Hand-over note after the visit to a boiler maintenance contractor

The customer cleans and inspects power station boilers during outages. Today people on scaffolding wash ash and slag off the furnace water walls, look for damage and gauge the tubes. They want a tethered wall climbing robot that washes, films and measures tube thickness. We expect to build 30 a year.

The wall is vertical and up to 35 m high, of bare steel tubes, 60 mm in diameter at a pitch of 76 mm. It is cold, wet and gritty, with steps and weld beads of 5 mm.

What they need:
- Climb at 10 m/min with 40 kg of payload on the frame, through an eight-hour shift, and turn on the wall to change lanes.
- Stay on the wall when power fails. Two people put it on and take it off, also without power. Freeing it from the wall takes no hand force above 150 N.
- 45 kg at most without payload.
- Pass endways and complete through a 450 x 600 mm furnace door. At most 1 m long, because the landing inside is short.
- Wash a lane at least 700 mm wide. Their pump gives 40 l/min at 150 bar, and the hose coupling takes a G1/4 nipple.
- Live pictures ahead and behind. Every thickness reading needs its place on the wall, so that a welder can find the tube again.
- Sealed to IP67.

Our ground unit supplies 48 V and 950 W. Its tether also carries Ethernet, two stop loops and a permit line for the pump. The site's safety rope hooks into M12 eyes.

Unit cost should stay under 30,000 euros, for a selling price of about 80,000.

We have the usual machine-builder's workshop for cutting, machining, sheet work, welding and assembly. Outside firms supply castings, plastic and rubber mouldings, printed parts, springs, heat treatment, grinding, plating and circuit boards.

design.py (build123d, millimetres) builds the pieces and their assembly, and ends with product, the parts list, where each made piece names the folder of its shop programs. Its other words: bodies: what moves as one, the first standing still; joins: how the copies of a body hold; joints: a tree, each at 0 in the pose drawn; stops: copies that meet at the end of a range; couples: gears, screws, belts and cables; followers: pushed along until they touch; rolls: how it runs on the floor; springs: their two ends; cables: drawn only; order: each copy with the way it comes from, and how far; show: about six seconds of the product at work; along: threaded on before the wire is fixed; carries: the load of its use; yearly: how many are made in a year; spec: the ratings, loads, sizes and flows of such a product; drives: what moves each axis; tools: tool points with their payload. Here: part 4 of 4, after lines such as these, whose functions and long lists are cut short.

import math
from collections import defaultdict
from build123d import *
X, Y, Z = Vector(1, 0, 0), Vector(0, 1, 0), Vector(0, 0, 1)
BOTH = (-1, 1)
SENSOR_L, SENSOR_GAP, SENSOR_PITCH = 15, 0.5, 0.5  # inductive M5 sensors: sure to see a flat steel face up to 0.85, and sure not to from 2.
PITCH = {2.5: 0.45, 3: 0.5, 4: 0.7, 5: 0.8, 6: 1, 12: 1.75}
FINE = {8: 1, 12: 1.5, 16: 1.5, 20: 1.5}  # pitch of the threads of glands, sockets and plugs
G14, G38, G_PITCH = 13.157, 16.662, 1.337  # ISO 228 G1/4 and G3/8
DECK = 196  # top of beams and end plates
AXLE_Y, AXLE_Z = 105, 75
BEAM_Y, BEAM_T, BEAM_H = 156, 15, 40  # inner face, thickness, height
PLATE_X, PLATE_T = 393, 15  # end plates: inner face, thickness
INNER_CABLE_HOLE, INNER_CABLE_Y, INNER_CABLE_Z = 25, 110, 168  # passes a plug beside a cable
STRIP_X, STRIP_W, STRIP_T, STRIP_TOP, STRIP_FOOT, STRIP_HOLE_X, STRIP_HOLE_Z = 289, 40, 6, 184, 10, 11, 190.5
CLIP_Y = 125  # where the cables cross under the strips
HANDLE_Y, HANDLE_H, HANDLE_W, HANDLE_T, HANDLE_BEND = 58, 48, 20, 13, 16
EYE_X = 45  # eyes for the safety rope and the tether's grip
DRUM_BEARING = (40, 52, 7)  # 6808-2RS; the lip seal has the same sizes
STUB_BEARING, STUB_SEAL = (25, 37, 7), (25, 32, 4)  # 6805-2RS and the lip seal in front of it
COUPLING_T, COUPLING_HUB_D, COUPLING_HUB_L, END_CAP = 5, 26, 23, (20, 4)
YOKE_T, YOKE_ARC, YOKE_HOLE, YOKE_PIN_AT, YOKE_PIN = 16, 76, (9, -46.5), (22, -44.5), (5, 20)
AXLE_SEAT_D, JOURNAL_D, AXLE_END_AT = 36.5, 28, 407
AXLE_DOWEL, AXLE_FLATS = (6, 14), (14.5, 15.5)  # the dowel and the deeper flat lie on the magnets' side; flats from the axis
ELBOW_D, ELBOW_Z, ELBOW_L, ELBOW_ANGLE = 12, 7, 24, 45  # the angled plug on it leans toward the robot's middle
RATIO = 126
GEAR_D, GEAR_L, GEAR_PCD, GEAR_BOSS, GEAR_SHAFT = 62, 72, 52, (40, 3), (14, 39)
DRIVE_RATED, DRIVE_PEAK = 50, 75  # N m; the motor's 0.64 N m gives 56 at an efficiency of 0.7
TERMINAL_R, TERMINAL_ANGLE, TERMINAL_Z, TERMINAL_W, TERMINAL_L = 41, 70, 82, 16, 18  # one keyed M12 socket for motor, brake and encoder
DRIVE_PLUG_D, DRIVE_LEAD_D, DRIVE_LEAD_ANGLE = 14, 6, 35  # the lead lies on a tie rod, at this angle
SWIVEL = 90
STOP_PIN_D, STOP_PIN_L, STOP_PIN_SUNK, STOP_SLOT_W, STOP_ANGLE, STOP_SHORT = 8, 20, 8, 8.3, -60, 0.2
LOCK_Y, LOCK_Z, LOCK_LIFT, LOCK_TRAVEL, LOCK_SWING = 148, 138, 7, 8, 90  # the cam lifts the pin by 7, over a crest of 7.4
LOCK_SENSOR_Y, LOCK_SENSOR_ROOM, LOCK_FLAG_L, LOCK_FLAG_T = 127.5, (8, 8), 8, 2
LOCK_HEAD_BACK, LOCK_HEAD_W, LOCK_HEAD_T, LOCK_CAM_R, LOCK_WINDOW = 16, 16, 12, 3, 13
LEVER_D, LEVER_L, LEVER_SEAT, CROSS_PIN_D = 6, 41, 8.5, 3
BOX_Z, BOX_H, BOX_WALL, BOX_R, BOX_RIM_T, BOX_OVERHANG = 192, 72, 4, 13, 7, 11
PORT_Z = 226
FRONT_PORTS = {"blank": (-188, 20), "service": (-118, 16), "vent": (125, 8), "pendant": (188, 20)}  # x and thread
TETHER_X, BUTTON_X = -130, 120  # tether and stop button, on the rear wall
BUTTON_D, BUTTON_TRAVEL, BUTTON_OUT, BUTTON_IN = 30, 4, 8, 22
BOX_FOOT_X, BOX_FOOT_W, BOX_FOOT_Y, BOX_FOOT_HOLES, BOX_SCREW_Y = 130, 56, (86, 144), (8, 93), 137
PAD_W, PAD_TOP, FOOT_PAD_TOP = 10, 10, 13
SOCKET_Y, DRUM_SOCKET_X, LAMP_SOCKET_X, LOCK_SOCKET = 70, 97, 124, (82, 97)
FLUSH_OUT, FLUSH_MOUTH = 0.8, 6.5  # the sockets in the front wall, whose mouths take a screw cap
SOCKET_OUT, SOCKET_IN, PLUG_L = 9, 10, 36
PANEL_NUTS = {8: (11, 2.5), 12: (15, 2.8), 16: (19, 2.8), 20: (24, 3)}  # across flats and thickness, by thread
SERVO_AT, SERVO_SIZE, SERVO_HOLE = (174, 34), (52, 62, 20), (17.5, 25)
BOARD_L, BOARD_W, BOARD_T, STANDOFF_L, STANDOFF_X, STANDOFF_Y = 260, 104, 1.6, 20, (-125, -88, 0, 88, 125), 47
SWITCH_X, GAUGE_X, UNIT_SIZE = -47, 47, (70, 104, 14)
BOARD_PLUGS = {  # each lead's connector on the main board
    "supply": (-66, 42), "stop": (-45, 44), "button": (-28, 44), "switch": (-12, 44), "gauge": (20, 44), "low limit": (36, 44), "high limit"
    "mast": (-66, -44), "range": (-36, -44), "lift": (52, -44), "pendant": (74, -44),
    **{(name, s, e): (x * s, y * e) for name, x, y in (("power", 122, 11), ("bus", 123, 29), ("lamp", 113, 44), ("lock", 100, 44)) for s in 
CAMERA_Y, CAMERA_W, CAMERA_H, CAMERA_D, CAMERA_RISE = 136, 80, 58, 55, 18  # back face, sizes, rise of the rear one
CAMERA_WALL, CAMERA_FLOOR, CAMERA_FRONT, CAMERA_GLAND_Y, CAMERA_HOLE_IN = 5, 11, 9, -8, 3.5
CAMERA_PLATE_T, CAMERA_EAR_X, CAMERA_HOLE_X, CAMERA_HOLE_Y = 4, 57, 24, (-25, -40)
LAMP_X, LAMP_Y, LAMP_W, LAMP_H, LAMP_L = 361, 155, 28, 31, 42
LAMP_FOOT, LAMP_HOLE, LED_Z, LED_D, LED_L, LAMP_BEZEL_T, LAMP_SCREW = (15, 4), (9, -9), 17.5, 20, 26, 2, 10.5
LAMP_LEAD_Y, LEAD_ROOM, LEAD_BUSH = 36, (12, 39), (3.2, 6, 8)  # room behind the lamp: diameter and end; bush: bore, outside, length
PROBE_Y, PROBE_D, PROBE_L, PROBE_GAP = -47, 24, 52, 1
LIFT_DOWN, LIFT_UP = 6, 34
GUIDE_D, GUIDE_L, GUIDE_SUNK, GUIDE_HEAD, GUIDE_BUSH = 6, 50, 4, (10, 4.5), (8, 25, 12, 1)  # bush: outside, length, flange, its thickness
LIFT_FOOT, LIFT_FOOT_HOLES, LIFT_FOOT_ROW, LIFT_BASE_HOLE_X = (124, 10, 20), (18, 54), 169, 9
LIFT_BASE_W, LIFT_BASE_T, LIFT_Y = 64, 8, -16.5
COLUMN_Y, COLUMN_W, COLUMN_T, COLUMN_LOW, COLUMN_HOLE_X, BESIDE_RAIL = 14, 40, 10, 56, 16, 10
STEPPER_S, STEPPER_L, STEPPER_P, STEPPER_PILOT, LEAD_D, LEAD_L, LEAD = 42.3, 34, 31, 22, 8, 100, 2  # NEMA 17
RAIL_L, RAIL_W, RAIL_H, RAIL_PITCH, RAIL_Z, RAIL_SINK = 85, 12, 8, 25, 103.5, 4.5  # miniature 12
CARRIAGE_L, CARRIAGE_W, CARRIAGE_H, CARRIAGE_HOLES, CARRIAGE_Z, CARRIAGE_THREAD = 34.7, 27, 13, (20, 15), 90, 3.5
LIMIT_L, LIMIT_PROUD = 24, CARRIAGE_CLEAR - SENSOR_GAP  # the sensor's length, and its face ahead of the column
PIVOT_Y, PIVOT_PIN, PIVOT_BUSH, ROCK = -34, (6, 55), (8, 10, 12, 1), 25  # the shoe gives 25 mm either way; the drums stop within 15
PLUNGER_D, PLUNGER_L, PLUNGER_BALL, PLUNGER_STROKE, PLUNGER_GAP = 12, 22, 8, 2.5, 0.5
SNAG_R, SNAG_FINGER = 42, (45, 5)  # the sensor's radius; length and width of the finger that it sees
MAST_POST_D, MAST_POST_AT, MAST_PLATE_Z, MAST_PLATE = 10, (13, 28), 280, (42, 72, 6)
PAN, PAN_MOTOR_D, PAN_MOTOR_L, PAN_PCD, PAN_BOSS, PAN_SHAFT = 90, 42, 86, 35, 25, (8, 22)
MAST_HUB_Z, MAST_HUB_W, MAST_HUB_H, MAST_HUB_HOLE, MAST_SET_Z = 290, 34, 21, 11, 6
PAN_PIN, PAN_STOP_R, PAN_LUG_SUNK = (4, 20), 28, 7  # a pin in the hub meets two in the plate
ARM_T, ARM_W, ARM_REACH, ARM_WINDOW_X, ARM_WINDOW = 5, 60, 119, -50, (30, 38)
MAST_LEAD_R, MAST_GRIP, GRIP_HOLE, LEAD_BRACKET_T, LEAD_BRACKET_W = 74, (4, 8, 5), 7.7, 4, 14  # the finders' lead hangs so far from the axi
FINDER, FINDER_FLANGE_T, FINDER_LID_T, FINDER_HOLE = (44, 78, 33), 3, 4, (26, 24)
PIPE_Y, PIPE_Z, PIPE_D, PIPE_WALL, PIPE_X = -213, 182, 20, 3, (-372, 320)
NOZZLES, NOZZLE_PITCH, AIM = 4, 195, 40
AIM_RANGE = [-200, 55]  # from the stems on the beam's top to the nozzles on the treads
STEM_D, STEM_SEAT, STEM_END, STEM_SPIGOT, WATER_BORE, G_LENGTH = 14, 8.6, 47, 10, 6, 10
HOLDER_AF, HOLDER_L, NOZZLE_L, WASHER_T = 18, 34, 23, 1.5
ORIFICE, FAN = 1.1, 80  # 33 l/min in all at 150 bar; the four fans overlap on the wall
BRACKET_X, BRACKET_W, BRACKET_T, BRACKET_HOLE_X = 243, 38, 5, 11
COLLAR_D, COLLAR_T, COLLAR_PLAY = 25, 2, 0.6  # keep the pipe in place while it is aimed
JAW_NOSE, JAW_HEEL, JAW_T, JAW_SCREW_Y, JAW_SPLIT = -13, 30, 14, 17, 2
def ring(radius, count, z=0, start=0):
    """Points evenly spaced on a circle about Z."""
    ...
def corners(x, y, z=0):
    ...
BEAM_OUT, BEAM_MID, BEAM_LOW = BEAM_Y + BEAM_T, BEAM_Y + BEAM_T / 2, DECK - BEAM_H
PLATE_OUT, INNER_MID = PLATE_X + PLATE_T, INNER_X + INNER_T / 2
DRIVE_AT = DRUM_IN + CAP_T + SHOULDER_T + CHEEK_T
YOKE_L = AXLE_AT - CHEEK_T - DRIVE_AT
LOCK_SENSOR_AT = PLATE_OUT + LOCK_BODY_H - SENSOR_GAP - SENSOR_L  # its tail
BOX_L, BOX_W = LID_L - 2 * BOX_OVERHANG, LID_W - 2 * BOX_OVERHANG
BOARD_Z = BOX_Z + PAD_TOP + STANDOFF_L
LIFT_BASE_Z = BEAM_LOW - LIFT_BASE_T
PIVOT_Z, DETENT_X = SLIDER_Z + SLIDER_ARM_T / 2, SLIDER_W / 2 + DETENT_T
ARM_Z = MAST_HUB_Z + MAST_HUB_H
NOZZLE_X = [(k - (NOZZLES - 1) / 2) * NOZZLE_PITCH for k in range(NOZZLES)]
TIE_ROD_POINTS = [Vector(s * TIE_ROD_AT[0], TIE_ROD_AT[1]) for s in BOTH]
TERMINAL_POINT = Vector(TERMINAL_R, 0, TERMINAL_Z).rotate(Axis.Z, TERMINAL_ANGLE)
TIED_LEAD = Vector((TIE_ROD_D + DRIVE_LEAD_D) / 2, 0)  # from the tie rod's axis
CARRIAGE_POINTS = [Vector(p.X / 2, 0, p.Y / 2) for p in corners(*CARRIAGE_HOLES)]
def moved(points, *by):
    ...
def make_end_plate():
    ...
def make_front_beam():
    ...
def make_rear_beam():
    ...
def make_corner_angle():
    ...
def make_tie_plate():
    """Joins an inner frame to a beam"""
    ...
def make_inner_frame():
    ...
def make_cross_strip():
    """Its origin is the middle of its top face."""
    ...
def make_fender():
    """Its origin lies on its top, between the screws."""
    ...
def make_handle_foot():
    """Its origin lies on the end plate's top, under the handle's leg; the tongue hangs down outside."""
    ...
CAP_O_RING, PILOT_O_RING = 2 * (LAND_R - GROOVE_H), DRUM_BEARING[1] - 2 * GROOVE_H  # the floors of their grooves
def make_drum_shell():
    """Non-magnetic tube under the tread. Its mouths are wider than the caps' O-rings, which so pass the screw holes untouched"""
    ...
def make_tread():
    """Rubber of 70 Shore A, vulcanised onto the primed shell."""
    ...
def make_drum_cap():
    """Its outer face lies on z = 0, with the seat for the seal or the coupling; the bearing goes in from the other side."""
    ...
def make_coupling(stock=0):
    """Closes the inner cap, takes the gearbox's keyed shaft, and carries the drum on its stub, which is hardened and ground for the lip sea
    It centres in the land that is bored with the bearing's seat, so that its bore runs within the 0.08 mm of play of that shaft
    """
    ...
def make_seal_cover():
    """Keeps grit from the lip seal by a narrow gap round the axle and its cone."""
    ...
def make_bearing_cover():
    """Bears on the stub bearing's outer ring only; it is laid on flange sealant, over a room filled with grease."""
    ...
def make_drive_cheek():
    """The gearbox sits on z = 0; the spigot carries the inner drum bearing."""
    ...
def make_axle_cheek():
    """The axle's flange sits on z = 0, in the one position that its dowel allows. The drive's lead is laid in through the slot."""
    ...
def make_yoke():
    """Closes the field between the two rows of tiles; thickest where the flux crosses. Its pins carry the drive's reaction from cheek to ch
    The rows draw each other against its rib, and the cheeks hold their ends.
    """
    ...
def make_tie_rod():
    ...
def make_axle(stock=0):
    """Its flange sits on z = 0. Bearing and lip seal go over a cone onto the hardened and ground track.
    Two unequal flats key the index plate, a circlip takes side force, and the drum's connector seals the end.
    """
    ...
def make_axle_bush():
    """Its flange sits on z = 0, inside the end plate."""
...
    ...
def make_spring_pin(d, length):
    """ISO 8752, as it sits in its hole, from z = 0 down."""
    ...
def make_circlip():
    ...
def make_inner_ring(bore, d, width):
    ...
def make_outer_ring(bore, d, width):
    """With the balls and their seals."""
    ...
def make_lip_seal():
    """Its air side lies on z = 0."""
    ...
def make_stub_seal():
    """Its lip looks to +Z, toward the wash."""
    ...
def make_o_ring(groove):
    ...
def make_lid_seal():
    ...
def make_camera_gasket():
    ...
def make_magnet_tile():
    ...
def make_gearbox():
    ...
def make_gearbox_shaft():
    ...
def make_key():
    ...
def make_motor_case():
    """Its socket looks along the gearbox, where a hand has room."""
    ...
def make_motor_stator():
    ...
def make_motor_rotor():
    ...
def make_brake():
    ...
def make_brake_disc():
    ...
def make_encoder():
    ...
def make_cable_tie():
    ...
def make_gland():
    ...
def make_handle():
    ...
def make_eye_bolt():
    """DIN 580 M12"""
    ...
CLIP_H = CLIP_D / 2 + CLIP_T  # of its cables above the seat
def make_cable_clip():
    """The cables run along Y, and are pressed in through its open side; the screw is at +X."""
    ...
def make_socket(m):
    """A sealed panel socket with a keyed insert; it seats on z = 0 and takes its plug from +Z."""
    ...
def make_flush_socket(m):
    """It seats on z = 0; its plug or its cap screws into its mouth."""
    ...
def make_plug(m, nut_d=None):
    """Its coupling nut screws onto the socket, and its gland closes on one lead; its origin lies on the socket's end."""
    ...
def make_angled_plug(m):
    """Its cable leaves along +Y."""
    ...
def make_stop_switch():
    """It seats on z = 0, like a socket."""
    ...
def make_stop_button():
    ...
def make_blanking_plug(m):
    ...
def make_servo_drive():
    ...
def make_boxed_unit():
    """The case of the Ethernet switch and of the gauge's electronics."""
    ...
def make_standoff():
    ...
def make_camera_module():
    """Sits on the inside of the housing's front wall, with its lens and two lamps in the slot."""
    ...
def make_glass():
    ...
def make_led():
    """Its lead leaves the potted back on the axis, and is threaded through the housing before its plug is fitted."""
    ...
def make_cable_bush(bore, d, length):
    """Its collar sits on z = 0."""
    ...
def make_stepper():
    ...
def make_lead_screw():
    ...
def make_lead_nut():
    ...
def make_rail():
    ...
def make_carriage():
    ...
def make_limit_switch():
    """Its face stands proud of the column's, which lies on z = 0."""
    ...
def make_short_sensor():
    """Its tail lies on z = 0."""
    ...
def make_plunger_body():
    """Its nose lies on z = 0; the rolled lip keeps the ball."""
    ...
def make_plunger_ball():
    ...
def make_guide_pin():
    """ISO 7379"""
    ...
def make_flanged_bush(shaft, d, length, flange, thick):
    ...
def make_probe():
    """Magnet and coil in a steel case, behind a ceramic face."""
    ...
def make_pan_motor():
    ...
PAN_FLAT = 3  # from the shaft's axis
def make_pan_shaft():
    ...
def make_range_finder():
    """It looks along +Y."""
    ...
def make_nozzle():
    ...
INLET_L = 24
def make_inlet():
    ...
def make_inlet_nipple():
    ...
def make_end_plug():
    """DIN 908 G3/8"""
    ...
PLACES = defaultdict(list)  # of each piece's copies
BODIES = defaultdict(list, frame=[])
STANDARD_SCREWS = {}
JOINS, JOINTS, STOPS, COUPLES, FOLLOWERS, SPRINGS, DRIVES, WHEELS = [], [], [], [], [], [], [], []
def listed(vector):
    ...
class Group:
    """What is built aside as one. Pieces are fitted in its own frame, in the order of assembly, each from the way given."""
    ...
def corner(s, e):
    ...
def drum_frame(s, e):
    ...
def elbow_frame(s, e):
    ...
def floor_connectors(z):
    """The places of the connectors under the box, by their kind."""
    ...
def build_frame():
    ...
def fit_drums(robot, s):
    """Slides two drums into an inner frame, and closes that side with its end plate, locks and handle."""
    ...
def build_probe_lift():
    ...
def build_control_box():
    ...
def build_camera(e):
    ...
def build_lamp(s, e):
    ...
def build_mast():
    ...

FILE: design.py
def build_spray_bar():
    """All threads are sealed with anaerobic pipe sealant, which sets with the fans in line; inlet and plug bear on copper rings."""
    bar = Group("spray pipe set", Pos(0, PIPE_Y, PIPE_Z) * Rot(-AIM, 0, 0), "spray bar")
    pipe = bar.fit("Spray pipe", Rot(0, 90, 0))
    for k in BOTH:
        JOINS.append([*bar.screw_in("Pipe collar", [(k * (BRACKET_X - BRACKET_W / 2 - COLLAR_PLAY - COLLAR_T), 0, 0)], k * X, 170), pipe, "weld"])
    JOINS.extend([stem, pipe, "weld"] for stem in bar.screw_in("Stem", [(x, 0, 0) for x in NOZZLE_X], -Z, 15))
    bar.screw_in("Nozzle holder", [(x, 0, -STEM_END) for x in NOZZLE_X], -Z, 20)
    bar.screw_in("Nozzle", [(x, 0, -STEM_END - HOLDER_L) for x in NOZZLE_X], -Z, 20)
    for k, x in zip(BOTH, PIPE_X):
        bar.screw_in("Sealing washer", [(x, 0, 0)], k * X, 10)
    bar.screw_in("End plug", [(PIPE_X[1] + WASHER_T, 0, 0)], X, 20)
    for piece, out in (("Inlet", 0), ("Inlet nipple", INLET_L)):
        bar.screw_in(piece, [(PIPE_X[0] - WASHER_T - out, 0, 0)], -X, 20)
    return bar


def build_robot():
    robot = build_frame()
    for s in BOTH:
        fit_drums(robot, s)
    robot.take(build_probe_lift(), -Z, 200)
    robot.screws("Cap", 5, 25, [(s * x, -BEAM_OUT, LIFT_FOOT_ROW) for s in BOTH for x in LIFT_FOOT_HOLES], -Y)

    mast, turret = build_mast()
    robot.take(mast, Z, 100)
    robot.screws("Countersunk", 5, 16, [mast.point(p) for p in corners(*MAST_POST_AT, MAST_PLATE[2])], Z)
    robot.take(turret, Z, 25)
    robot.screws("Set", 4, 12, [turret.point(PAN_FLAT + 12, 0, MAST_SET_Z)], X, body="mast")

    robot.fit_all("Camera spacer", [(k * CAMERA_EAR_X, BEAM_MID, DECK) for k in BOTH], Z, 90)
    for e, length in zip(BOTH, (12, 30)):
        camera = build_camera(e)
        robot.take(camera, Z, 100)
        robot.screws("Cap", 5, length, [camera.point(p) for p in CAMERA_EARS], Z)
        for s in BOTH:
            lamp = build_lamp(s, e)
            robot.take(lamp, Z, 80)
            robot.screws("Countersunk", 3, 10, [lamp.point(k * LAMP_HOLE[0], LAMP_HOLE[1], LAMP_FOOT[1]) for k in BOTH], Z)
    robot.screw_in("Eye bolt", [(k * EYE_X, BEAM_OUT, DECK - BEAM_H / 2) for k in BOTH], Y, 45)
    robot.screw_in("Eye bolt nut", [(k * EYE_X, BEAM_Y, DECK - BEAM_H / 2) for k in BOTH], -Y, 15)

    robot.take(build_control_box(), Z, 100)
    robot.screws("Cap", 4, 12, corners(INNER_MID, BOX_SCREW_Y, BOX_Z), Z)
    for kind, points in floor_connectors(BOX_Z - SOCKET_OUT):
        robot.screw_in(kind + " plug", points, -Z, 190)

    clamps = [Vector(s * BRACKET_X, PIPE_Y, PIPE_Z) for s in BOTH]
    robot.fit_all("Spray bracket", clamps, Z, 40)
    robot.screws("Countersunk", 5, 16, [c + p for c in clamps for p in BRACKET_POINTS], Z)
    robot.take(build_spray_bar(), -Z, 200)
    jaws = robot.fit_all("Spray jaw", clamps, -Z, 190)
    robot.screws("Cap", 6, 25, moved(clamps, 0, JAW_SCREW_Y, -JAW_T), -Z)
    robot.joint("nozzle aim", "hinge", "frame", "spray bar", (0, PIPE_Y, PIPE_Z), X, range=AIM_RANGE, holds_by=[jaws[0], "Spray pipe-1"])
    return robot


ROBOT = build_robot()


# ---------------------------------------------------------------- cables

CABLES = []
PLUG_END, SOCKET_TOP = BOX_Z - SOCKET_OUT - PLUG_L, BOX_Z + SOCKET_IN
BOARD_TOP, SERVO_TOP = BOARD_Z + BOARD_T, BOX_Z + PAD_TOP + SERVO_SIZE[2] + 5
CLIP_Z = STRIP_TOP - STRIP_T - CLIP_H


def cable(d, *route, finish="black rubber"):
    """Straight runs through the route's corners, bent at a little over three diameters. A body's name holds for the corners after it."""
    body, spots = "frame", []
    for item in route:
        if isinstance(item, str):
            body = item
        else:
            spots.append((body, Vector(item)))
    runs = [(b - a).normalized() for (_, a), (_, b) in zip(spots, spots[1:])]
    through = [(*spots[0], runs[0])]
    for (body, spot), before, after in zip(spots[1:], runs, runs[1:]):
        reach = 3.1 * d * math.tan(math.radians(before.get_angle(after)) / 2)
        through += [(body, spot - before * reach, before), (body, spot + after * reach, after)] if reach > 0.1 else [(body, spot, after)]
    through.append((*spots[-1], runs[-1]))
    CABLES.append({"d": d, "finish": finish, "through": [[body, listed(spot), listed(way)] for body, spot, way in through]})


def into_plug(name, low):
    """The last two corners of a cable that rises into a plug under the box."""
    x, y = FLOOR_SOCKETS[name][:2]
    return (x, y, low), (x, y, PLUG_END)


def jumper(d, start, end, high):
    """An arch between two upright connectors in the box."""
    cable(d, start, (*start[:2], high), (*end[:2], high), end, finish="grey rubber")


def socket_top(name):
    return (*FLOOR_SOCKETS[name][:2], SOCKET_TOP)


def on_board(name):
    return (*BOARD_PLUGS[name], BOARD_TOP)


def wire_drum(s, e):
    """From the axle's socket through its bore and the cheek's slot, along a tie rod, and back in a loop to the motor."""
    core, slot, loop = Group("core", drum_frame(s, e) * Pos(0, 0, DRIVE_AT)), YOKE_L + 1, 15
    rod, plug = TIE_ROD_POINTS[0] + TIED_LEAD.rotate(Axis.Z, DRIVE_LEAD_ANGLE), TERMINAL_POINT - Z * (SOCKET_OUT + PLUG_L)
    route = [(0, 0, AXLE_END_AT - SOCKET_IN - DRIVE_AT), (0, 0, slot), (0, TERMINAL_R, slot), rod + Z * TERMINAL_Z, rod + Z * loop, (plug.X, plug.Y, loop), plug]
    cable(DRIVE_LEAD_D, corner(s, e) + " carrier", *map(core.point, route), finish="grey rubber")


def wire_corner(s, e):
    """A drum's hybrid cable is plugged onto the axle, lies flat on the end plate up to the slot above it, and runs in beside the leads of lamp and lock."""
    carrier, y, elbow = corner(s, e) + " carrier", e * AXLE_Y, Group("elbow", elbow_frame(s, e))
    flat, level = s * (PLATE_OUT + 3.8), INNER_CABLE_Z
    cable(6.5, carrier, elbow.point(0, ELBOW_L, ELBOW_Z), "frame", elbow.point(0, ELBOW_L + 19, ELBOW_Z), (flat, y - e * 10, AXLE_Z + 55), (flat, y, level),
          (s * 355, y, level), (s * 310, e * (CLIP_Y - 2.1), CLIP_Z), (s * 268, e * (CLIP_Y - 2.1), CLIP_Z), (s * 180, e * (INNER_CABLE_Y - 4), level),
          (s * 123, e * (INNER_CABLE_Y - 4), level), (s * 123, e * (INNER_CABLE_Y - 4), 122), *into_plug(("drum", s, e), 122))
    x, lead, z = s * LAMP_X, e * (LAMP_Y - LAMP_LEAD_Y), DECK + LED_Z
    cable(3, (x, e * (LAMP_Y - LED_L), z), (x, lead, z), (x, lead, CLIP_Z), (s * 320, e * (CLIP_Y + 3.3), CLIP_Z), (s * 268, e * (CLIP_Y + 3.3), CLIP_Z),
          (s * 180, e * (INNER_CABLE_Y + 5), level), (s * 133, e * (INNER_CABLE_Y + 5), level), (s * 133, e * (INNER_CABLE_Y + 5), 130), *into_plug(("lamp", s, e), 130))
    x, lead, low = s * (PLATE_X - 3), e * LOCK_SENSOR_Y, CLIP_Z - 3.5
    cable(2.5, (s * LOCK_SENSOR_AT, lead, LOCK_Z), (x, lead, LOCK_Z), (x, lead, level - 3), (s * 370, lead, level - 3), (s * 315, e * (CLIP_Y + 1.5), low), (s * 268, e * (CLIP_Y + 1.5), low),
          (s * 180, e * (INNER_CABLE_Y + 3), level - 5), (s * 138, e * (INNER_CABLE_Y + 3), level - 5), (s * 138, e * (INNER_CABLE_Y + 3), 124), (s * 100, e * 120, 124),
          *into_plug(("lock", s, e), 124))
    servo = lambda k: (s * (SERVO_AT[0] + 18 * k), e * SERVO_AT[1], SERVO_TOP)
    jumper(4, socket_top(("drum", s, e)), servo(-1), 242)
    jumper(3.5, on_board(("power", s, e)), servo(0), 250)
    jumper(2.5, on_board(("bus", s, e)), servo(1), 258)
    jumper(2.5, socket_top(("lamp", s, e)), on_board(("lamp", s, e)), 252)
    jumper(2.5, socket_top(("lock", s, e)), on_board(("lock", s, e)), 240)


def wire_modules():
    for e, name, rise in ((-1, "front camera", 0), (1, "rear camera", CAMERA_RISE)):
        y, x, floor = e * (CAMERA_Y - CAMERA_GLAND_Y), FLOOR_SOCKETS[name][0], DECK + CAMERA_PLATE_T + rise
        module = e * (CAMERA_Y + CAMERA_D - CAMERA_FRONT - 20)
        cable(4, (0, module, floor + 27), (0, y, floor + 27), (0, y, 163), (x, e * 110, 163), (x, e * 110, 125), *into_plug(name, 125))
    x, z = FLOOR_SOCKETS["lift"][0], BEAM_LOW + STEPPER_L - 8
    cable(4, (STEPPER_S / 2, LIFT_Y, z), (x, LIFT_Y, z), (x, LIFT_Y, 125), *into_plug("lift", 125))
    for name, point in zip(("low limit", "high limit"), LIMIT_POINTS):
        tail = point + Vector(0, COLUMN_Y + LIMIT_L - LIMIT_PROUD, LIFT_BASE_Z)
        cable(2.5, tail, tail + Y * 14, (tail.X, tail.Y + 14, 112), *into_plug(name, 112))
    tail = Vector(DETENT_X + SENSOR_GAP + SENSOR_L, PIVOT_Y + SNAG_R, PIVOT_Z)
    cable(2.5, "rocker", tail, tail + X * 14, "frame", (90, 40, 85), *into_plug("snag", 85))  # slack for lift and rocker
    x = -(COLUMN_W + LIFT_BASE_W) / 4  # coaxial, between column and hood, with slack for the lift
    cable(4, "shoe", (0, PROBE_Y, PROBE_GAP + PROBE_L + 6), (0, PROBE_Y, 100), (x, PROBE_Y + 14, 100), "slider", (x, 25, 100), "frame", (-50, SOCKET_Y, 100), *into_plug("probe", 100))
    x, z = PAN_MOTOR_D / 2 - 2 - STRIP_X, MAST_PLATE_Z - PAN_MOTOR_L + 7
    cable(4, (x, 0, z), (x + 20, 0, z), (x + 20, 0, INNER_CABLE_Z), (-180, -25, INNER_CABLE_Z), (-100, -25, INNER_CABLE_Z), (-100, -25, 128), *into_plug("mast", 128))
    x, z = -STRIP_X - FINDER[0] / 2, ARM_Z + ARM_T + FINDER[2] / 2
    cable(4, "mast", (-STRIP_X - ARM_REACH + FINDER[1] / 2, -10, z), (x, -10, z))
    # One loose turn between the grips: 190 mm of free lead, of which the ends of the pan take 175
    drop, under = -STRIP_X - MAST_LEAD_R, STRIP_TOP - STRIP_T
    turn = [Vector(drop, 0, ARM_Z - 30 - 18 * k) + (Y * 20).rotate(Axis.Z, 90 * k) for k in range(5)]
    cable(4, "mast", (x, 0, z), (drop, 0, z), (drop, 0, ARM_Z - 10), *turn[:3], "frame", *turn[3:], (drop, 0, under + 11), (drop, 0, 135), (-260, 12, 135),
          (-200, 12, INNER_CABLE_Z - 2), (-75, 12, INNER_CABLE_Z - 2), (-75, 12, 120), *into_plug("range", 120))


def wire_box():
    for name in ("mast", "range", "lift", "low limit", "high limit", "snag"):
        jumper(2.5, socket_top(name), on_board(name), 242)
    grey, low, face = {"finish": "grey rubber"}, BOX_Z + PAD_TOP + 9, UNIT_SIZE[1] / 2 - 10
    x = FLOOR_SOCKETS["rear camera"][0]
    cable(2.5, socket_top("rear camera"), (x, SOCKET_Y, low), (x, face, low), **grey)
    cable(2.8, socket_top("probe"), (FLOOR_SOCKETS["probe"][0], SOCKET_Y, low), (GAUGE_X - 10, SOCKET_Y, low), (GAUGE_X - 10, face, low), finish="brown plastic")  # RG316 coaxial
    x = FLOOR_SOCKETS["front camera"][0]
    cable(2.5, socket_top("front camera"), (x, -SOCKET_Y, low), (SWITCH_X + 25, -SOCKET_Y, low), (SWITCH_X + 25, -face, low), **grey)
    cable(2.5, (SWITCH_X + UNIT_SIZE[0] / 2, 0, low), (GAUGE_X - UNIT_SIZE[0] / 2, 0, low), **grey)
    for name in ("switch", "gauge"):  # supply and data
        x, y, _ = on_board(name)
        cable(2.5, on_board(name), (x, y, 238), (x, 64, 238), (x, 64, low), (x, face, low), **grey)
    tether = BOX_W / 2 - SOCKET_IN
    for d, name, shift, high in ((5, "supply", (3, 3), 248), (2.5, "stop", (-4, 4), 256)):
        start, end = Vector(TETHER_X + shift[0], tether, PORT_Z + shift[1]), on_board(name)
        cable(d, start, start - Y * 12, (start.X + 25, start.Y - 22, high), (*end[:2], high), end, **grey)
    x = SWITCH_X - 25
    cable(2.5, (TETHER_X, tether, PORT_Z - 4), (TETHER_X, 86, PORT_Z - 4), (x, 86, low), (x, face, low), **grey)
    x = FRONT_PORTS["service"][0]
    cable(2.5, (x, -tether, PORT_Z), (x, -86, PORT_Z), (SWITCH_X - 10, -86, low), (SWITCH_X - 10, -face, low), **grey)
    x, end = FRONT_PORTS["pendant"][0], on_board("pendant")
    cable(2.5, (x, -tether, PORT_Z), (x, -90, PORT_Z), (130, -90, 236), (end[0], -75, 236), (*end[:2], 236), end, **grey)
    start, end = Vector(BUTTON_X, BOX_W / 2 - BUTTON_IN, PORT_Z), on_board("button")
    cable(2.5, start, start - Y * 13, (84, 76, 246), (end[0], 76, 246), (*end[:2], 246), end, **grey)


def wire_robot():
    for s in BOTH:
        for e in BOTH:
            wire_drum(s, e)
            wire_corner(s, e)
    wire_modules()
    wire_box()


wire_robot()


# ---------------------------------------------------------------- list of pieces

BRIGHT, STAINLESS = "aluminium", "stainless steel"
BLACK, GREY, GUNMETAL = (colour + " anodised aluminium" for colour in ("#262628", "#55575a", "#77797c"))
ALUMINIUM, STEEL_304 = "aluminium 6061-T6", "stainless steel 304"


def made(material, finish, *names):
    return {name: {"folder": name.lower().replace(" ", "_"), "material": material, "finish": finish} for name in names}


def thread(male, d, start, end, pitch=None):
    return {"male": male, "d": d, "pitch": pitch or PITCH[d], "from": listed(start), "to": listed(end)}


def holes(d, points, into):
    """The tapped holes of a bought part."""
    return [thread(False, d, p, Vector(p) + into) for p in points]


def stud(d, length, pitch=None):
    return [thread(True, d, (0, 0, 0), (0, 0, -length), pitch or FINE[d])]


def bought(name, finish, material, grams, threads=None):
    return {"bought": name, "finish": finish, "material": material, "grams": grams, **({"threads": threads} if threads else {})}


DRUM_DRIVE = f"brushless servo motor 48 V 200 W 3000 rpm with planetary gearbox {RATIO}:1 for {DRIVE_RATED} N m, 24 V spring brake 0.5 N m and encoder"
LIFT_DRIVE = "lead screw stepper motor 17 x 34, Tr8 x 2, 100 long, 1.2 A, sealed"
PAN_DRIVE = "planetary gear motor 42 mm, 24 V 10 W, 15 rpm, 2 N m, with encoder, sealed"
STOP_BUTTON = "emergency stop switch M16, latching, two forced-break contacts, 24 V 2 A, IP67"
GUIDE = f"profile rail and carriage miniature 12, standard, {RAIL_L} long, 2.84 kN, stainless"
PLUNGER = f"ball plunger M{PLUNGER_D} x {PLUNGER_L}, slot, stainless, heavy spring, 61 to 110 N"
SHORT_SENSOR = f"inductive proximity sensor M5 x 0.5, {SENSOR_L} long, 1.5 mm, 24 V, PNP, normally open, IP67"
CODINGS = {  # thread and insert
    "Signal": (12, "4 pins, A-coded, 60 V, 4 A"), "B-coded": (12, "5 pins, B-coded, 60 V, 4 A"), "D-coded": (12, "4 pins, D-coded, 60 V, 4 A"),
    "T-coded": (12, "4 pins, T-coded, 63 V, 12 A"), "X-coded": (12, "8 pins, X-coded, 60 V, 0.5 A"), "Y-coded": (12, "8 pins, Y-coded, 50 V, 6 A"),
    "Coaxial": (12, "coaxial, 50 ohm, 1.5 kV pulse"),
    "Three-pin": (8, "3 pins, A-coded, 60 V, 3 A"), "Four-pin": (8, "4 pins, A-coded, 30 V, 3 A"), "Five-pin": (8, "5 pins, B-coded, 30 V, 3 A")}
CONNECTOR_GRAMS = {8: 7, 12: 14}
PIECES = {
    **made(ALUMINIUM, BRIGHT, "Front beam", "Rear beam", "Corner angle", "Tie plate", "Seal cover", "Drive cheek", "Axle cheek", "Tie rod",
           "Lock housing", "Box foot", "Camera bezel", "Camera plate", "Lift foot", "Mast post", "Mast plate", "Mast hub", "Spray bracket", "Spray jaw"),
    **made(ALUMINIUM, BLACK, "Inner frame", "Drum cap", "Bearing cover", "Front camera housing", "Rear camera housing", "Camera cover",
           "Lift base", "Lift column", "Slider", "Probe shoe", "Mast arm", "Probe rocker", "Lead bracket"),
    **made("aluminium 5052-H32", BLACK, "Lift hood"),
    **made(ALUMINIUM, GREY, "Cross strip", "Control box", "Lid", "Handle foot", "Lamp housing", "Lamp bezel"),
    **made(ALUMINIUM, GUNMETAL, "End plate"),
    **made(STEEL_304, STAINLESS, "Index plate", "Lock head", "Spray pipe", "Pipe collar", "Stem"),
    **made(STEEL_304, "chrome", "Lock pin"),
    **made("aluminium 7075-T6", BRIGHT, "Drum shell"),
    **made("stainless steel 420", STAINLESS, "Lock lever", "Axle", "Detent plate"),
    **made("stainless spring steel 301", STAINLESS, "Lock spring", "Probe spring"),
    **made("acetal (POM)", "black plastic", "Fender"),
    **made("rubber NR", "#e0b000 rubber", "Tread"),
    **made("stainless steel 420", "blackened steel", "Coupling"),
    **made("mild steel S235", "nickel", "Yoke"),
    **made("phosphor bronze", "bronze", "Axle bush"),
    **made("brass C360", "brass", "Nozzle holder"),
    **made("FR4", "green plastic", "Main board"),
    **STANDARD_SCREWS,
    "Lock nut M5": {"bought": "ISO7040 M5", "finish": STAINLESS},
    "Eye bolt nut": {"bought": "ISO4035 M12", "finish": STAINLESS},
    "Sensor nut": {"bought": "ISO4035 M5x0.5", "finish": STAINLESS},
    "Swivel stop pin": {"bought": f"ISO2338 {STOP_PIN_D}x{STOP_PIN_L}", "finish": STAINLESS},  # h8, set with retaining compound
    "Axle dowel": {"bought": f"ISO2338 {AXLE_DOWEL[0]}x{AXLE_DOWEL[1]}", "finish": STAINLESS},  # m6
    "Pivot pin": {"bought": f"ISO2338 {PIVOT_PIN[0]}x{PIVOT_PIN[1]}", "finish": STAINLESS},  # m6
    "Yoke pin": bought("slotted spring pin ISO 8752 5 x 20, heavy duty, 17.54 kN", "blackened steel", "spring steel", 1.8),
    "Lift stop pin": bought("slotted spring pin ISO 8752 4 x 16, stainless", STAINLESS, "stainless spring steel 301", 0.9),
    "Mast stop pin": bought("slotted spring pin ISO 8752 4 x 20, stainless", STAINLESS, "stainless spring steel 301", 1.1),
    "Cross pin": bought("slotted spring pin ISO 8752 3 x 16, stainless", STAINLESS, "stainless spring steel 301", 0.5),
    "Circlip": {**bought("shaft circlip DIN 471 28 x 1.5, groove 26.6 x 1.6, stainless", STAINLESS, "stainless spring steel 301", 2.7), "flexible": True},
    **{f"Panel nut M{m}": bought(f"hex lock nut M{m}x{FINE[m]}, {across} across flats, {thick} high", "nickel", "brass", grams, [thread(False, m, Z * 0, Z * thick, FINE[m])])
       for (m, (across, thick)), grams in zip(PANEL_NUTS.items(), (1.2, 2.3, 3.1, 5.3))},
    "Cable gland": {"bought": "GLAND M12", "finish": "nickel"},
    "Stub bearing inner ring": {"bought": "BEARING 6805"},
    "Stub bearing outer ring": {"bought": "BEARING 6805"},
    "Drum bearing inner ring": bought("ball bearing 6808-2RS, 40 x 52 x 7", "steel", "bearing steel 100Cr6", 13),
    "Drum bearing outer ring": bought("ball bearing 6808-2RS, 40 x 52 x 7", "steel", "bearing steel 100Cr6", 21),
    "Lip seal": bought("shaft seal 40 x 52 x 7 with dust lip, NBR", "black rubber", "rubber NBR", 9),
    "Stub seal": bought("shaft seal 25 x 32 x 4, NBR", "black rubber", "rubber NBR", 3),
    "Camera gasket": bought("O-ring 68 x 2, NBR 70", "black rubber", "rubber NBR", 0.9),
    "Cap O-ring": bought("O-ring 134 x 2, NBR 70", "black rubber", "rubber NBR", 1.7),
    "Coupling O-ring": bought("O-ring 48 x 2, NBR 70", "black rubber", "rubber NBR", 0.6),
    "Lid seal": bought("O-ring cord 2 mm, NBR 70, vulcanised into a ring", "black rubber", "rubber NBR", 5),
    "Sealing cap": bought("sealing end cap 20 x 4, NBR on steel", "black rubber", "rubber NBR", 2),
    "Magnet tile": bought("neodymium arc magnet N52H, nickel-plated, magnetised through its thickness", "nickel", "neodymium", 208),
    "Gearbox": bought(DRUM_DRIVE, "blackened steel", "steel", 1080, holes(5, ring(GEAR_PCD / 2, 4), Z * 10)),
    "Gearbox shaft": bought(DRUM_DRIVE, "steel", "steel", 145),
    "Motor case": bought(DRUM_DRIVE, BLACK, "aluminium", 125, [thread(True, 12, TERMINAL_POINT, TERMINAL_POINT - Z * SOCKET_OUT, 1)]),
    "Motor stator": bought(DRUM_DRIVE, "copper", "steel", 280),
    "Motor rotor": bought(DRUM_DRIVE, "steel", "steel", 145),
    "Brake": bought(DRUM_DRIVE, "zinc steel", "steel", 180),
    "Brake disc": bought(DRUM_DRIVE, "dark grey plastic", "bakelite", 10),
    "Encoder": bought(DRUM_DRIVE, "black plastic", "PBT-GF30", 20),
    "Key": bought("parallel key DIN6885 A 5 x 5 x 28, steel C45", "steel", "steel C45", 5.3),
    "Handle": bought("bridge handle 116 mm, M6, aluminium", "#3c3d3f paint", "aluminium", 115, holes(6, [(e * HANDLE_Y, 0, 0) for e in BOTH], Y * 12)),
    "Eye bolt": bought("eye bolt DIN580 M12, 340 kg, stainless A2", STAINLESS, STEEL_304, 163, stud(12, 20.5, PITCH[12])),
    "Cable clip": bought("spring cable clip 11 mm, open at the side, band 12 wide with rolled edges, stainless, M5", STAINLESS, STEEL_304, 5),
    "Cable tie": {**bought("cable tie 3.6 x 140, nylon, 180 N", "black plastic", "PA6", 0.7), "flexible": True},
    **{kind + " socket": bought(f"circular connector M{m}, {pins}, panel, IP67", "nickel", "brass", CONNECTOR_GRAMS[m], stud(m, 7) + [thread(True, m, Z * 3, Z * SOCKET_OUT, 1)])
       for kind, (m, pins) in CODINGS.items()},
    "Drum socket": bought("hybrid circular connector M16, 3 x 10 A and 11 signals, panel, IP67", "nickel", "brass", 24, stud(16, 7) + [thread(True, 16, Z * 3, Z * SOCKET_OUT, 0.75)]),
    **{kind + " plug": bought(f"circular plug M{m}, {pins}, wired on assembly, sealed on one lead, IP67", "black plastic", "PA6", CONNECTOR_GRAMS[m], [thread(False, m, Z * -5, Z * 0, 1)])
       for kind, (m, pins) in CODINGS.items()},
    "Drum plug": bought("hybrid circular plug M16, 3 x 10 A and 11 signals, keyed, IP67", "black plastic", "TPU", 26, [thread(False, 16, Z * -5, Z * 0, 0.75)]),
    "Axle plug": bought("hybrid circular plug M16, angled, 3 x 10 A and 11 signals, keyed, IP67", "black plastic", "TPU", 24, [thread(False, 16, Z * -5, Z * 0, 0.75)]),
    "Drive plug": bought("hybrid circular plug M12, 3 x 8 A and 11 signals, keyed", "black plastic", "PA6", 12, [thread(False, 12, Z * -5, Z * 0, 1)]),
    "Stop switch": bought(STOP_BUTTON, "yellow plastic", "PA6", 16, stud(16, 7)),
    "Stop button": bought(STOP_BUTTON, "#c0281e plastic", "PA6", 7),
    "Tether socket": bought("power inlet socket M20, 48 V, 2 x 30 A, with stop loops, pump permit and Ethernet, panel, IP67", "nickel", "brass", 40, stud(20, 7)),
    "Pendant socket": bought("flush circular connector M20, 8 pins, panel, IP67", "#14501e plastic", "PBT-GF30", 10,
                             stud(20, 7) + [thread(False, 16, Z * FLUSH_OUT, Z * (FLUSH_OUT - FLUSH_MOUTH), 1)]),
    "Service socket": bought("flush circular connector M16, Ethernet, panel, IP67", "#14501e plastic", "PBT-GF30", 7,
                             stud(16, 7) + [thread(False, 12, Z * FLUSH_OUT, Z * (FLUSH_OUT - FLUSH_MOUTH), 1)]),
    "Pendant cap": bought("blanking plug M16 x 1 with seal, IP68", "#14501e plastic", "PA6", 2, stud(16, 6, 1)),
    "Service cap": bought("blanking plug M12 x 1 with seal, IP68", "#14501e plastic", "PA6", 1, stud(12, 6, 1)),
    **{f"Blanking plug M{m}": bought(f"blanking plug M{m} x {FINE[m]} with seal, IP68", "black plastic", "PA6", m / 6, stud(m, 6)) for m in (8, 12, 20)},
    "Vent plug": bought("pressure balance vent M8 x 1 with membrane, IP68", "black plastic", "PA6", 1, stud(8, 6)),
    "Servo drive": bought("servo drive 48 V (95 V at most), 10 A, 20 A peak, CANopen, with two-channel safe torque off and brake output", "#23457a paint", "aluminium", 85),
    "Ethernet switch": bought("Ethernet switch 6 ports with PoE and an RS-485 port, 24 V 15 W", "dark grey paint", "aluminium", 120),
    "Gauge unit": bought("EMAT thickness gauge electronics, 24 V 8 W, Ethernet", "grey paint", "aluminium", 150),
    "Standoff": bought("hexagon standoff M3 x 20, male and female, brass", "brass", "brass", 4, stud(3, 4.5, PITCH[3]) + holes(3, [Z * STANDOFF_L], Z * -6)),
    "Camera module": bought("HD camera module with two LEDs, PoE, 4 W", "black plastic", "ABS", 45),
    "Camera glass": bought("toughened glass window 62 x 14 x 2", "clear", "glass", 4),
    "Camera spacer": bought(f"aluminium spacer 5.3 x 10 x {CAMERA_RISE}", BRIGHT, "aluminium", 3),
    "Lamp": bought("LED lamp 20 mm, amber, 24 V 3 W, potted", "#f0961e plastic", "aluminium", 16),
    "Lamp cable bush": bought("rubber cable grommet bush 6 x 3, 8 long", "black rubber", "rubber EPDM", 0.2),
    "Lead grip": bought("rubber strain relief bush 8 x 4, 5 long, grips a 4 mm cable", "black rubber", "rubber EPDM", 0.3),
    "Lift motor": bought(LIFT_DRIVE, "black paint", "steel", 220, holes(3, corners(STEPPER_P / 2, STEPPER_P / 2), Z * -4.5)),
    "Lead screw": bought(LIFT_DRIVE, STAINLESS, STEEL_304, 45),
    "Lead nut": bought(LIFT_DRIVE, "brass", "brass", 12),
    "Rail": bought(GUIDE, STAINLESS, "stainless steel 420", 55),
    "Carriage": bought(GUIDE, STAINLESS, "stainless steel 420", 34, holes(3, moved(CARRIAGE_POINTS, 0, -CARRIAGE_H), Y * CARRIAGE_THREAD)),
    "Limit switch": bought("inductive proximity sensor M5 x 0.5, 1.5 mm, 24 V, PNP, normally closed, IP67", STAINLESS, STEEL_304, 4, stud(5, LIMIT_L - LIMIT_PROUD, SENSOR_PITCH)),
    "Lock sensor": bought(SHORT_SENSOR, STAINLESS, STEEL_304, 2, stud(5, SENSOR_L, SENSOR_PITCH)),
    "Snag sensor": bought(SHORT_SENSOR, STAINLESS, STEEL_304, 2, stud(5, SENSOR_L, SENSOR_PITCH)),
    "Plunger body": bought(PLUNGER, STAINLESS, "stainless steel 303", 14.8, stud(PLUNGER_D, PLUNGER_L, PITCH[PLUNGER_D])),
    "Plunger ball": bought(PLUNGER, STAINLESS, "stainless steel 420", 2.1),
    "Pivot bush": bought("flanged plain bush 6 x 8 x 10, flange 12, plastic", "dark grey plastic", "acetal (POM)", 0.4),
    "Guide pin": bought("shoulder screw 6 x 50, M5, ISO 7379, stainless A2", STAINLESS, STEEL_304, 14, [thread(True, 5, Z * -2.4, Z * -9.5)]),
    "Guide bush": bought("flanged plain bush 6 x 8 x 25, flange 12, plastic", "dark grey plastic", "acetal (POM)", 0.9),
    "Thickness probe": bought("EMAT thickness probe 24 mm, 4 MHz, ceramic face", STAINLESS, STEEL_304, 140),
    "Pan motor": bought(PAN_DRIVE, "steel", "steel", 430, holes(4, ring(PAN_PCD / 2, 4, start=45), Z * -8)),
    "Pan shaft": bought(PAN_DRIVE, "steel", "steel C45", 14),
    "Range finder": bought("laser range finder 40 m, RS-485, 24 V 2 W, IP67", "#2c2c2e paint", "aluminium", 130),
    "Nozzle": bought(f"flat jet nozzle G1/4, {FAN} degrees, {ORIFICE} mm, 250 bar", STAINLESS, STEEL_304, 27, stud(G14, G_LENGTH, G_PITCH)),
    "Inlet": bought("inlet strainer G3/8 to G1/4, brass, 250 bar", "#dcb414 paint", "brass", 110,
                    [thread(True, G38, Z * -WASHER_T, Z * (-WASHER_T - G_LENGTH), G_PITCH), thread(False, G14, Z * INLET_L, Z * (INLET_L - G_LENGTH - 2), G_PITCH)]),
    "Inlet nipple": bought("quick coupling nipple G1/4, stainless, 250 bar", STAINLESS, STEEL_304, 22, stud(G14, G_LENGTH, G_PITCH)),
    "End plug": bought("screw plug DIN908 G3/8, stainless, hexagon socket 8", STAINLESS, STEEL_304, 26, [thread(True, G38, Z * -WASHER_T, Z * -12, G_PITCH)]),
    "Sealing washer": bought("sealing ring DIN7603 17 x 21 x 1.5, copper", "copper", "copper", 1.6)}

# Threads by which made pieces screw into each other
PIECES["Stem"]["threads"] = [thread(True, G14, Z * STEM_THREAD[0], Z * STEM_THREAD[1], G_PITCH)]
PIECES["Nozzle holder"]["threads"] = [thread(False, G14, Z * z, Z * (z + G_LENGTH + 2), G_PITCH) for z in (0, HOLDER_L - G_LENGTH - 2)]


def placed(name, piece):
    return [place * piece for place in PLACES[name]]


if __name__ == "__main__":
    assembly = Compound(children=[
        *placed("Front beam", make_front_beam()),  # Front beam
        *placed("Rear beam", make_rear_beam()),  # Rear beam
        *placed("Corner angle", make_corner_angle()),  # Corner angle
        *placed("Tie plate", make_tie_plate()),  # Tie plate
        *placed("Seal cover", make_seal_cover()),  # Seal cover
        *placed("Drive cheek", make_drive_cheek()),  # Drive cheek
        *placed("Axle cheek", make_axle_cheek()),  # Axle cheek
        *placed("Tie rod", make_tie_rod()),  # Tie rod
        *placed("Lock housing", make_lock_housing()),  # Lock housing
        *placed("Box foot", make_box_foot()),  # Box foot
        *placed("Camera bezel", make_camera_bezel()),  # Camera bezel
        *placed("Camera plate", make_camera_plate()),  # Camera plate
        *placed("Lift foot", make_lift_foot()),  # Lift foot
        *placed("Mast post", make_mast_post()),  # Mast post
        *placed("Mast plate", make_mast_plate()),  # Mast plate
        *placed("Mast hub", make_mast_hub()),  # Mast hub
        *placed("Spray bracket", make_spray_bracket()),  # Spray bracket
        *placed("Spray jaw", make_spray_jaw()),  # Spray jaw
        *placed("Inner frame", make_inner_frame()),  # Inner frame
        *placed("Drum cap", make_drum_cap()),  # Drum cap
        *placed("Bearing cover", make_bearing_cover()),  # Bearing cover
        *placed("Front camera housing", make_front_camera_housing()),  # Front camera housing
        *placed("Rear camera housing", make_rear_camera_housing()),  # Rear camera housing
        *placed("Camera cover", make_camera_cover()),  # Camera cover
        *placed("Lift base", make_lift_base()),  # Lift base
        *placed("Lift column", make_lift_column()),  # Lift column
        *placed("Slider", make_slider()),  # Slider
        *placed("Probe shoe", make_probe_shoe()),  # Probe shoe
        *placed("Mast arm", make_mast_arm()),  # Mast arm
        *placed("Probe rocker", make_probe_rocker()),  # Probe rocker
        *placed("Detent plate", make_detent_plate()),  # Detent plate
        *placed("Lead bracket", make_lead_bracket()),  # Lead bracket
        *placed("Lift hood", make_lift_hood()),  # Lift hood
        *placed("Cross strip", make_cross_strip()),  # Cross strip
        *placed("Control box", make_control_box()),  # Control box
        *placed("Lid", make_lid()),  # Lid
        *placed("Handle foot", make_handle_foot()),  # Handle foot
        *placed("Lamp housing", make_lamp_housing()),  # Lamp housing
        *placed("Lamp bezel", make_lamp_bezel()),  # Lamp bezel
        *placed("End plate", make_end_plate()),  # End plate

        *placed("Axle", make_axle()),  # Axle
        *placed("Index plate", make_index_plate()),  # Index plate
        *placed("Lock head", make_lock_head()),  # Lock head
        *placed("Spray pipe", make_spray_pipe()),  # Spray pipe
        *placed("Pipe collar", make_pipe_collar()),  # Pipe collar
        *placed("Stem", make_stem()),  # Stem
        *placed("Lock pin", make_lock_pin()),  # Lock pin
        *placed("Drum shell", make_drum_shell()),  # Drum shell
        *placed("Lock lever", make_lock_lever()),  # Lock lever
        *placed("Lock spring", make_lock_spring()),  # Lock spring
        *placed("Probe spring", make_probe_spring()),  # Probe spring
        *placed("Fender", make_fender()),  # Fender
        *placed("Tread", make_tread()),  # Tread
        *placed("Coupling", make_coupling()),  # Coupling
        *placed("Yoke", make_yoke()),  # Yoke
        *placed("Axle bush", make_axle_bush()),  # Axle bush
        *placed("Nozzle holder", make_nozzle_holder()),  # Nozzle holder
        *placed("Camera gasket", make_camera_gasket()),  # Camera gasket
        *placed("Main board", make_main_board()),  # Main board
        *placed("Lock nut M5", make_nut(5, 8, 4.7, 6.2)),  # Lock nut M5
        *placed("Eye bolt nut", make_nut(12, 18, 6)),  # Eye bolt nut
        *placed("Sensor nut", make_nut(5, 8, 2.5)),  # Sensor nut
        *placed("Swivel stop pin", make_pin(STOP_PIN_D - 0.02, STOP_PIN_L)),  # Swivel stop pin
        *placed("Axle dowel", make_dowel(*AXLE_DOWEL)),  # Axle dowel
        *placed("Pivot pin", make_dowel(*PIVOT_PIN)),  # Pivot pin
        *placed("Yoke pin", make_spring_pin(*YOKE_PIN)),  # Yoke pin
        *placed("Lift stop pin", make_spring_pin(LIFT_PIN_D, 16)),  # Lift stop pin
        *placed("Mast stop pin", make_spring_pin(*PAN_PIN)),  # Mast stop pin
        *placed("Cross pin", make_spring_pin(CROSS_PIN_D, LOCK_HEAD_W)),  # Cross pin
        *placed("Circlip", make_circlip()),  # Circlip
        *placed("Panel nut M8", make_nut(8, *PANEL_NUTS[8])),  # Panel nut M8
        *placed("Panel nut M12", make_nut(12, *PANEL_NUTS[12])),  # Panel nut M12
        *placed("Panel nut M16", make_nut(16, *PANEL_NUTS[16])),  # Panel nut M16
        *placed("Panel nut M20", make_nut(20, *PANEL_NUTS[20])),  # Panel nut M20
        *placed("Cable gland", make_gland()),  # Cable gland
        *placed("Stub bearing inner ring", make_inner_ring(*STUB_BEARING)),  # Stub bearing inner ring
        *placed("Stub bearing outer ring", make_outer_ring(*STUB_BEARING)),  # Stub bearing outer ring
        *placed("Drum bearing inner ring", make_inner_ring(*DRUM_BEARING)),  # Drum bearing inner ring
        *placed("Drum bearing outer ring", make_outer_ring(*DRUM_BEARING)),  # Drum bearing outer ring
        *placed("Lip seal", make_lip_seal()),  # Lip seal
        *placed("Stub seal", make_stub_seal()),  # Stub seal
        *placed("Cap O-ring", make_o_ring(CAP_O_RING)),  # Cap O-ring
        *placed("Coupling O-ring", make_o_ring(PILOT_O_RING)),  # Coupling O-ring
        *placed("Lid seal", make_lid_seal()),  # Lid seal
        *placed("Sealing cap", make_pin(*END_CAP)),  # Sealing cap
        *placed("Magnet tile", make_magnet_tile()),  # Magnet tile
        *placed("Gearbox", make_gearbox()),  # Gearbox
        *placed("Gearbox shaft", make_gearbox_shaft()),  # Gearbox shaft
        *placed("Motor case", make_motor_case()),  # Motor case
        *placed("Motor stator", make_motor_stator()),  # Motor stator
        *placed("Motor rotor", make_motor_rotor()),  # Motor rotor
        *placed("Brake", make_brake()),  # Brake
        *placed("Brake disc", make_brake_disc()),  # Brake disc
        *placed("Encoder", make_encoder()),  # Encoder
        *placed("Key", make_key()),  # Key
        *placed("Handle", make_handle()),  # Handle
        *placed("Eye bolt", make_eye_bolt()),  # Eye bolt
        *placed("Cable clip", make_cable_clip()),  # Cable clip
        *placed("Cable tie", make_cable_tie()),  # Cable tie
        *placed("Three-pin socket", make_socket(8)),  # Three-pin socket
        *placed("Four-pin socket", make_socket(8)),  # Four-pin socket
        *placed("Five-pin socket", make_socket(8)),  # Five-pin socket
        *placed("Signal socket", make_socket(12)),  # Signal socket
        *placed("B-coded socket", make_socket(12)),  # B-coded socket
        *placed("D-coded socket", make_socket(12)),  # D-coded socket
        *placed("T-coded socket", make_socket(12)),  # T-coded socket
        *placed("X-coded socket", make_socket(12)),  # X-coded socket
        *placed("Y-coded socket", make_socket(12)),  # Y-coded socket
        *placed("Coaxial socket", make_socket(12)),  # Coaxial socket
        *placed("Drum socket", make_socket(16)),  # Drum socket
        *placed("Three-pin plug", make_plug(8)),  # Three-pin plug
        *placed("Four-pin plug", make_plug(8)),  # Four-pin plug
        *placed("Five-pin plug", make_plug(8)),  # Five-pin plug
        *placed("Signal plug", make_plug(12)),  # Signal plug
        *placed("B-coded plug", make_plug(12)),  # B-coded plug
        *placed("D-coded plug", make_plug(12)),  # D-coded plug
        *placed("T-coded plug", make_plug(12)),  # T-coded plug
        *placed("X-coded plug", make_plug(12)),  # X-coded plug
        *placed("Y-coded plug", make_plug(12)),  # Y-coded plug
        *placed("Coaxial plug", make_plug(12)),  # Coaxial plug
        *placed("Drum plug", make_plug(16)),  # Drum plug
        *placed("Axle plug", make_angled_plug(16)),  # Axle plug
        *placed("Drive plug", make_plug(12, DRIVE_PLUG_D)),  # Drive plug
        *placed("Stop switch", make_stop_switch()),  # Stop switch
        *placed("Stop button", make_stop_button()),  # Stop button
        *placed("Tether socket", make_socket(20)),  # Tether socket
        *placed("Pendant socket", make_flush_socket(20)),  # Pendant socket
        *placed("Service socket", make_flush_socket(16)),  # Service socket
        *placed("Pendant cap", make_blanking_plug(16)),  # Pendant cap
        *placed("Service cap", make_blanking_plug(12)),  # Service cap
        *placed("Blanking plug M8", make_blanking_plug(8)),  # Blanking plug M8
        *placed("Blanking plug M12", make_blanking_plug(12)),  # Blanking plug M12
        *placed("Blanking plug M20", make_blanking_plug(20)),  # Blanking plug M20
        *placed("Vent plug", make_blanking_plug(8)),  # Vent plug
        *placed("Servo drive", make_servo_drive()),  # Servo drive
        *placed("Ethernet switch", make_boxed_unit()),  # Ethernet switch
        *placed("Gauge unit", make_boxed_unit()),  # Gauge unit
        *placed("Standoff", make_standoff()),  # Standoff
        *placed("Camera module", make_camera_module()),  # Camera module
        *placed("Camera glass", make_glass()),  # Camera glass
        *placed("Camera spacer", make_sleeve(5.3, 10, CAMERA_RISE)),  # Camera spacer
        *placed("Lamp", make_led()),  # Lamp
        *placed("Lamp cable bush", make_cable_bush(*LEAD_BUSH)),  # Lamp cable bush
        *placed("Lead grip", make_cable_bush(*MAST_GRIP)),  # Lead grip
        *placed("Lift motor", make_stepper()),  # Lift motor
        *placed("Lead screw", make_lead_screw()),  # Lead screw
        *placed("Lead nut", make_lead_nut()),  # Lead nut
        *placed("Rail", make_rail()),  # Rail
        *placed("Carriage", make_carriage()),  # Carriage
        *placed("Limit switch", make_limit_switch()),  # Limit switch
        *placed("Lock sensor", make_short_sensor()),  # Lock sensor
        *placed("Snag sensor", make_short_sensor()),  # Snag sensor
        *placed("Plunger body", make_plunger_body()),  # Plunger body
        *placed("Plunger ball", make_plunger_ball()),  # Plunger ball
        *placed("Pivot bush", make_flanged_bush(PIVOT_PIN[0], *PIVOT_BUSH)),  # Pivot bush
        *placed("Guide pin", make_guide_pin()),  # Guide pin
        *placed("Guide bush", make_flanged_bush(GUIDE_D, *GUIDE_BUSH)),  # Guide bush
        *placed("Thickness probe", make_probe()),  # Thickness probe
        *placed("Pan motor", make_pan_motor()),  # Pan motor
        *placed("Pan shaft", make_pan_shaft()),  # Pan shaft
        *placed("Range finder", make_range_finder()),  # Range finder
        *placed("Nozzle", make_nozzle()),  # Nozzle
        *placed("Inlet", make_inlet()),  # Inlet
        *placed("Inlet nipple", make_inlet_nipple()),  # Inlet nipple
        *placed("End plug", make_end_plug()),  # End plug
        *placed("Sealing washer", make_sleeve(17, 21, WASHER_T)),  # Sealing washer
        *placed("Button screw M2.5x6", make_screw("Button", 2.5, 6)),  # Button screw M2.5x6
        *placed("Button screw M3x6", make_screw("Button", 3, 6)),  # Button screw M3x6
        *placed("Button screw M3x8", make_screw("Button", 3, 8)),  # Button screw M3x8
        *placed("Button screw M3x10", make_screw("Button", 3, 10)),  # Button screw M3x10
        *placed("Button screw M4x12", make_screw("Button", 4, 12)),  # Button screw M4x12
        *placed("Button screw M5x8", make_screw("Button", 5, 8)),  # Button screw M5x8
        *placed("Cap screw M3x8", make_screw("Cap", 3, 8)),  # Cap screw M3x8
        *placed("Cap screw M3x10", make_screw("Cap", 3, 10)),  # Cap screw M3x10
        *placed("Cap screw M3x12", make_screw("Cap", 3, 12)),  # Cap screw M3x12
        *placed("Cap screw M4x12", make_screw("Cap", 4, 12)),  # Cap screw M4x12
        *placed("Cap screw M4x16", make_screw("Cap", 4, 16)),  # Cap screw M4x16
        *placed("Cap screw M4x20", make_screw("Cap", 4, 20)),  # Cap screw M4x20
        *placed("Cap screw M4x25", make_screw("Cap", 4, 25)),  # Cap screw M4x25
        *placed("Cap screw M5x12", make_screw("Cap", 5, 12)),  # Cap screw M5x12
        *placed("Cap screw M5x16", make_screw("Cap", 5, 16)),  # Cap screw M5x16
        *placed("Cap screw M5x20", make_screw("Cap", 5, 20)),  # Cap screw M5x20
        *placed("Cap screw M5x25", make_screw("Cap", 5, 25)),  # Cap screw M5x25
        *placed("Cap screw M5x30", make_screw("Cap", 5, 30)),  # Cap screw M5x30
        *placed("Cap screw M6x20", make_screw("Cap", 6, 20)),  # Cap screw M6x20
        *placed("Cap screw M6x25", make_screw("Cap", 6, 25)),  # Cap screw M6x25
        *placed("Countersunk screw M3x10", make_screw("Countersunk", 3, 10)),  # Countersunk screw M3x10
        *placed("Countersunk screw M4x10", make_screw("Countersunk", 4, 10)),  # Countersunk screw M4x10
        *placed("Countersunk screw M4x12", make_screw("Countersunk", 4, 12)),  # Countersunk screw M4x12
        *placed("Countersunk screw M5x12", make_screw("Countersunk", 5, 12)),  # Countersunk screw M5x12
        *placed("Countersunk screw M5x16", make_screw("Countersunk", 5, 16)),  # Countersunk screw M5x16
        *placed("Countersunk screw M5x20", make_screw("Countersunk", 5, 20)),  # Countersunk screw M5x20
        *placed("Set screw M4x12", make_screw("Set", 4, 12)),  # Set screw M4x12
    ])

CORNERS = [corner(s, e) for s in BOTH for e in BOTH]
NOZZLE_TIP = STEM_END + HOLDER_L + NOZZLE_L
product = {
    "name": "Boiler water wall climbing robot",
    "yearly": 30,
    "pieces": PIECES,
    "bodies": dict(BODIES),
    "joins": JOINS,
    "joints": sorted(JOINTS, key=lambda joint: (joint["on"] != "frame", joint["on"] == "rocker")),
    "stops": STOPS,
    "couples": COUPLES,
    "followers": FOLLOWERS,
    "springs": SPRINGS,
    "drives": DRIVES,
    "rolls": {"along": [0, -1, 0], "wheels": WHEELS, "driven_by": WHEELS[0][0]},
    "tools": [{"on": "Front beam-1", "at": [0, -BEAM_MID, DECK], "payload_kg": 40}],
    # Rails: 48 V, 25 A, from the ground unit by the tether and the main fuse; behind it 7.5 A for each servo drive and 2 A for each converter. No contact
    #   parts it, so the ground unit always burns what the drums return on the way down. Four converters, rated to 160 V, give 24 V, 40 W each:
    #   for controller (3.3 V, 1 A), switch, gauge and the drives' logic, 29 W, a rail that stays in the box; for lift, mast and pump permit; for the brakes;
    #   and the field rail, 24 W, from which each lamp, each sensor, range finders, pendant and each stop loop have a fast fuse of their own.
    # Stop: two loops run through the button on the box, cable "button", then down the tether through the ground unit's. Each feeds one channel of the
    #   drives' safe torque off and holds a force-guided relay, which has its own MOSFET and diode. Either relay cuts the 24 V of the brakes, which then close,
    #   of lift and mast, and of the pump permit. This line goes down the tether and holds the pump's contactor in and its dump valve shut, so either button
    #   ends the jets. The controller reads both loops and both relays' rest contacts, and doesn't start again if they disagree.
    # Drum motors (4 A, 6 A peak), brakes (24 V 0.3 A) and encoders: each on its servo drive, by the drum's hybrid cable.
    #   For the swing of its magnets, the pendant's release key lifts the brake of one drum whose lock reads open.
    # Lock sensors: four inputs, cables "lock". The robot travels only while all four send 24 V, with their pins home and the magnets toward the wall;
    #   a broken or shorted lead, a dead sensor and too wide a gap read as open, and a level in between as a leak.
    # Lift motor (1.2 A): stepper driver on the board, cable "lift". Limit switches: two inputs, cables "low limit" and "high limit".
    # Snag sensor: one input, cable "snag"; when it drops, the drums stop and the probe's gauging ends. The probe is lifted before the robot turns.
    # Pan motor (0.8 A) and its encoder: H-bridge, a 3.3 V regulator of its own and two inputs, cable "mast". Range finders: RS-485, cable "range".
    # Lamps (4 x 3 W): one MOSFET, cables "lamp". Cameras: PoE from the switch, which limits each port. Probe: the gauge unit, coaxial cable "probe".
    "cables": CABLES,
    "order": ROBOT.steps,
    "show": [{"light": True, "seconds": 0.2},
             {"move": {"probe lift": LIFT_UP, "nozzle aim": -15}, "seconds": 0.7},
             {"move": {**{name + " drum": 250 for name in CORNERS}, "mast pan": 70}, "seconds": 2, "steady": True},
             {"move": {"probe lift": -PROBE_GAP, "mast pan": -40}, "seconds": 0.8},
             {"move": {"probe lift": -LIFT_DOWN, "probe float": LIFT_DOWN - PROBE_GAP}, "seconds": 0.4},
             {"move": {"probe lift": -PROBE_GAP, "probe float": 0}, "seconds": 0.4},
             {"move": {"probe lift": LIFT_UP, "mast pan": 0, **{name + " lever": LOCK_SWING for name in CORNERS}}, "seconds": 0.6},
             {"move": {name + " swivel": SWIVEL for name in CORNERS}, "seconds": 1.1}],
    "carries": [{"on": ["Front beam-1", "Rear beam-1"], "newtons": 392}],
    "spec": {"size": [850, None, None], "grams": 45000, "volts": 48, "watts": 950, "ip": 67,
             "mates": [["Spray pipe-1", "G3/8"], ["Nozzle holder-1", "G1/4"], ["Rear beam-1", "M12"], ["Lift base-1", "NEMA 17"]],
             "loads": [{"in": "Spray pipe-1", "bar": 150}],
             "flows": [{"of": "water", "bar": 150, "in": [PIPE_X[0] - WASHER_T - INLET_L - 20, PIPE_Y, PIPE_Z], "bore": 1,
                        "out": listed((Pos(x, PIPE_Y, PIPE_Z) * Rot(-AIM, 0, 0) * Pos(0, 0, 3 - NOZZLE_TIP)).position)} for x in NOZZLE_X]},
}
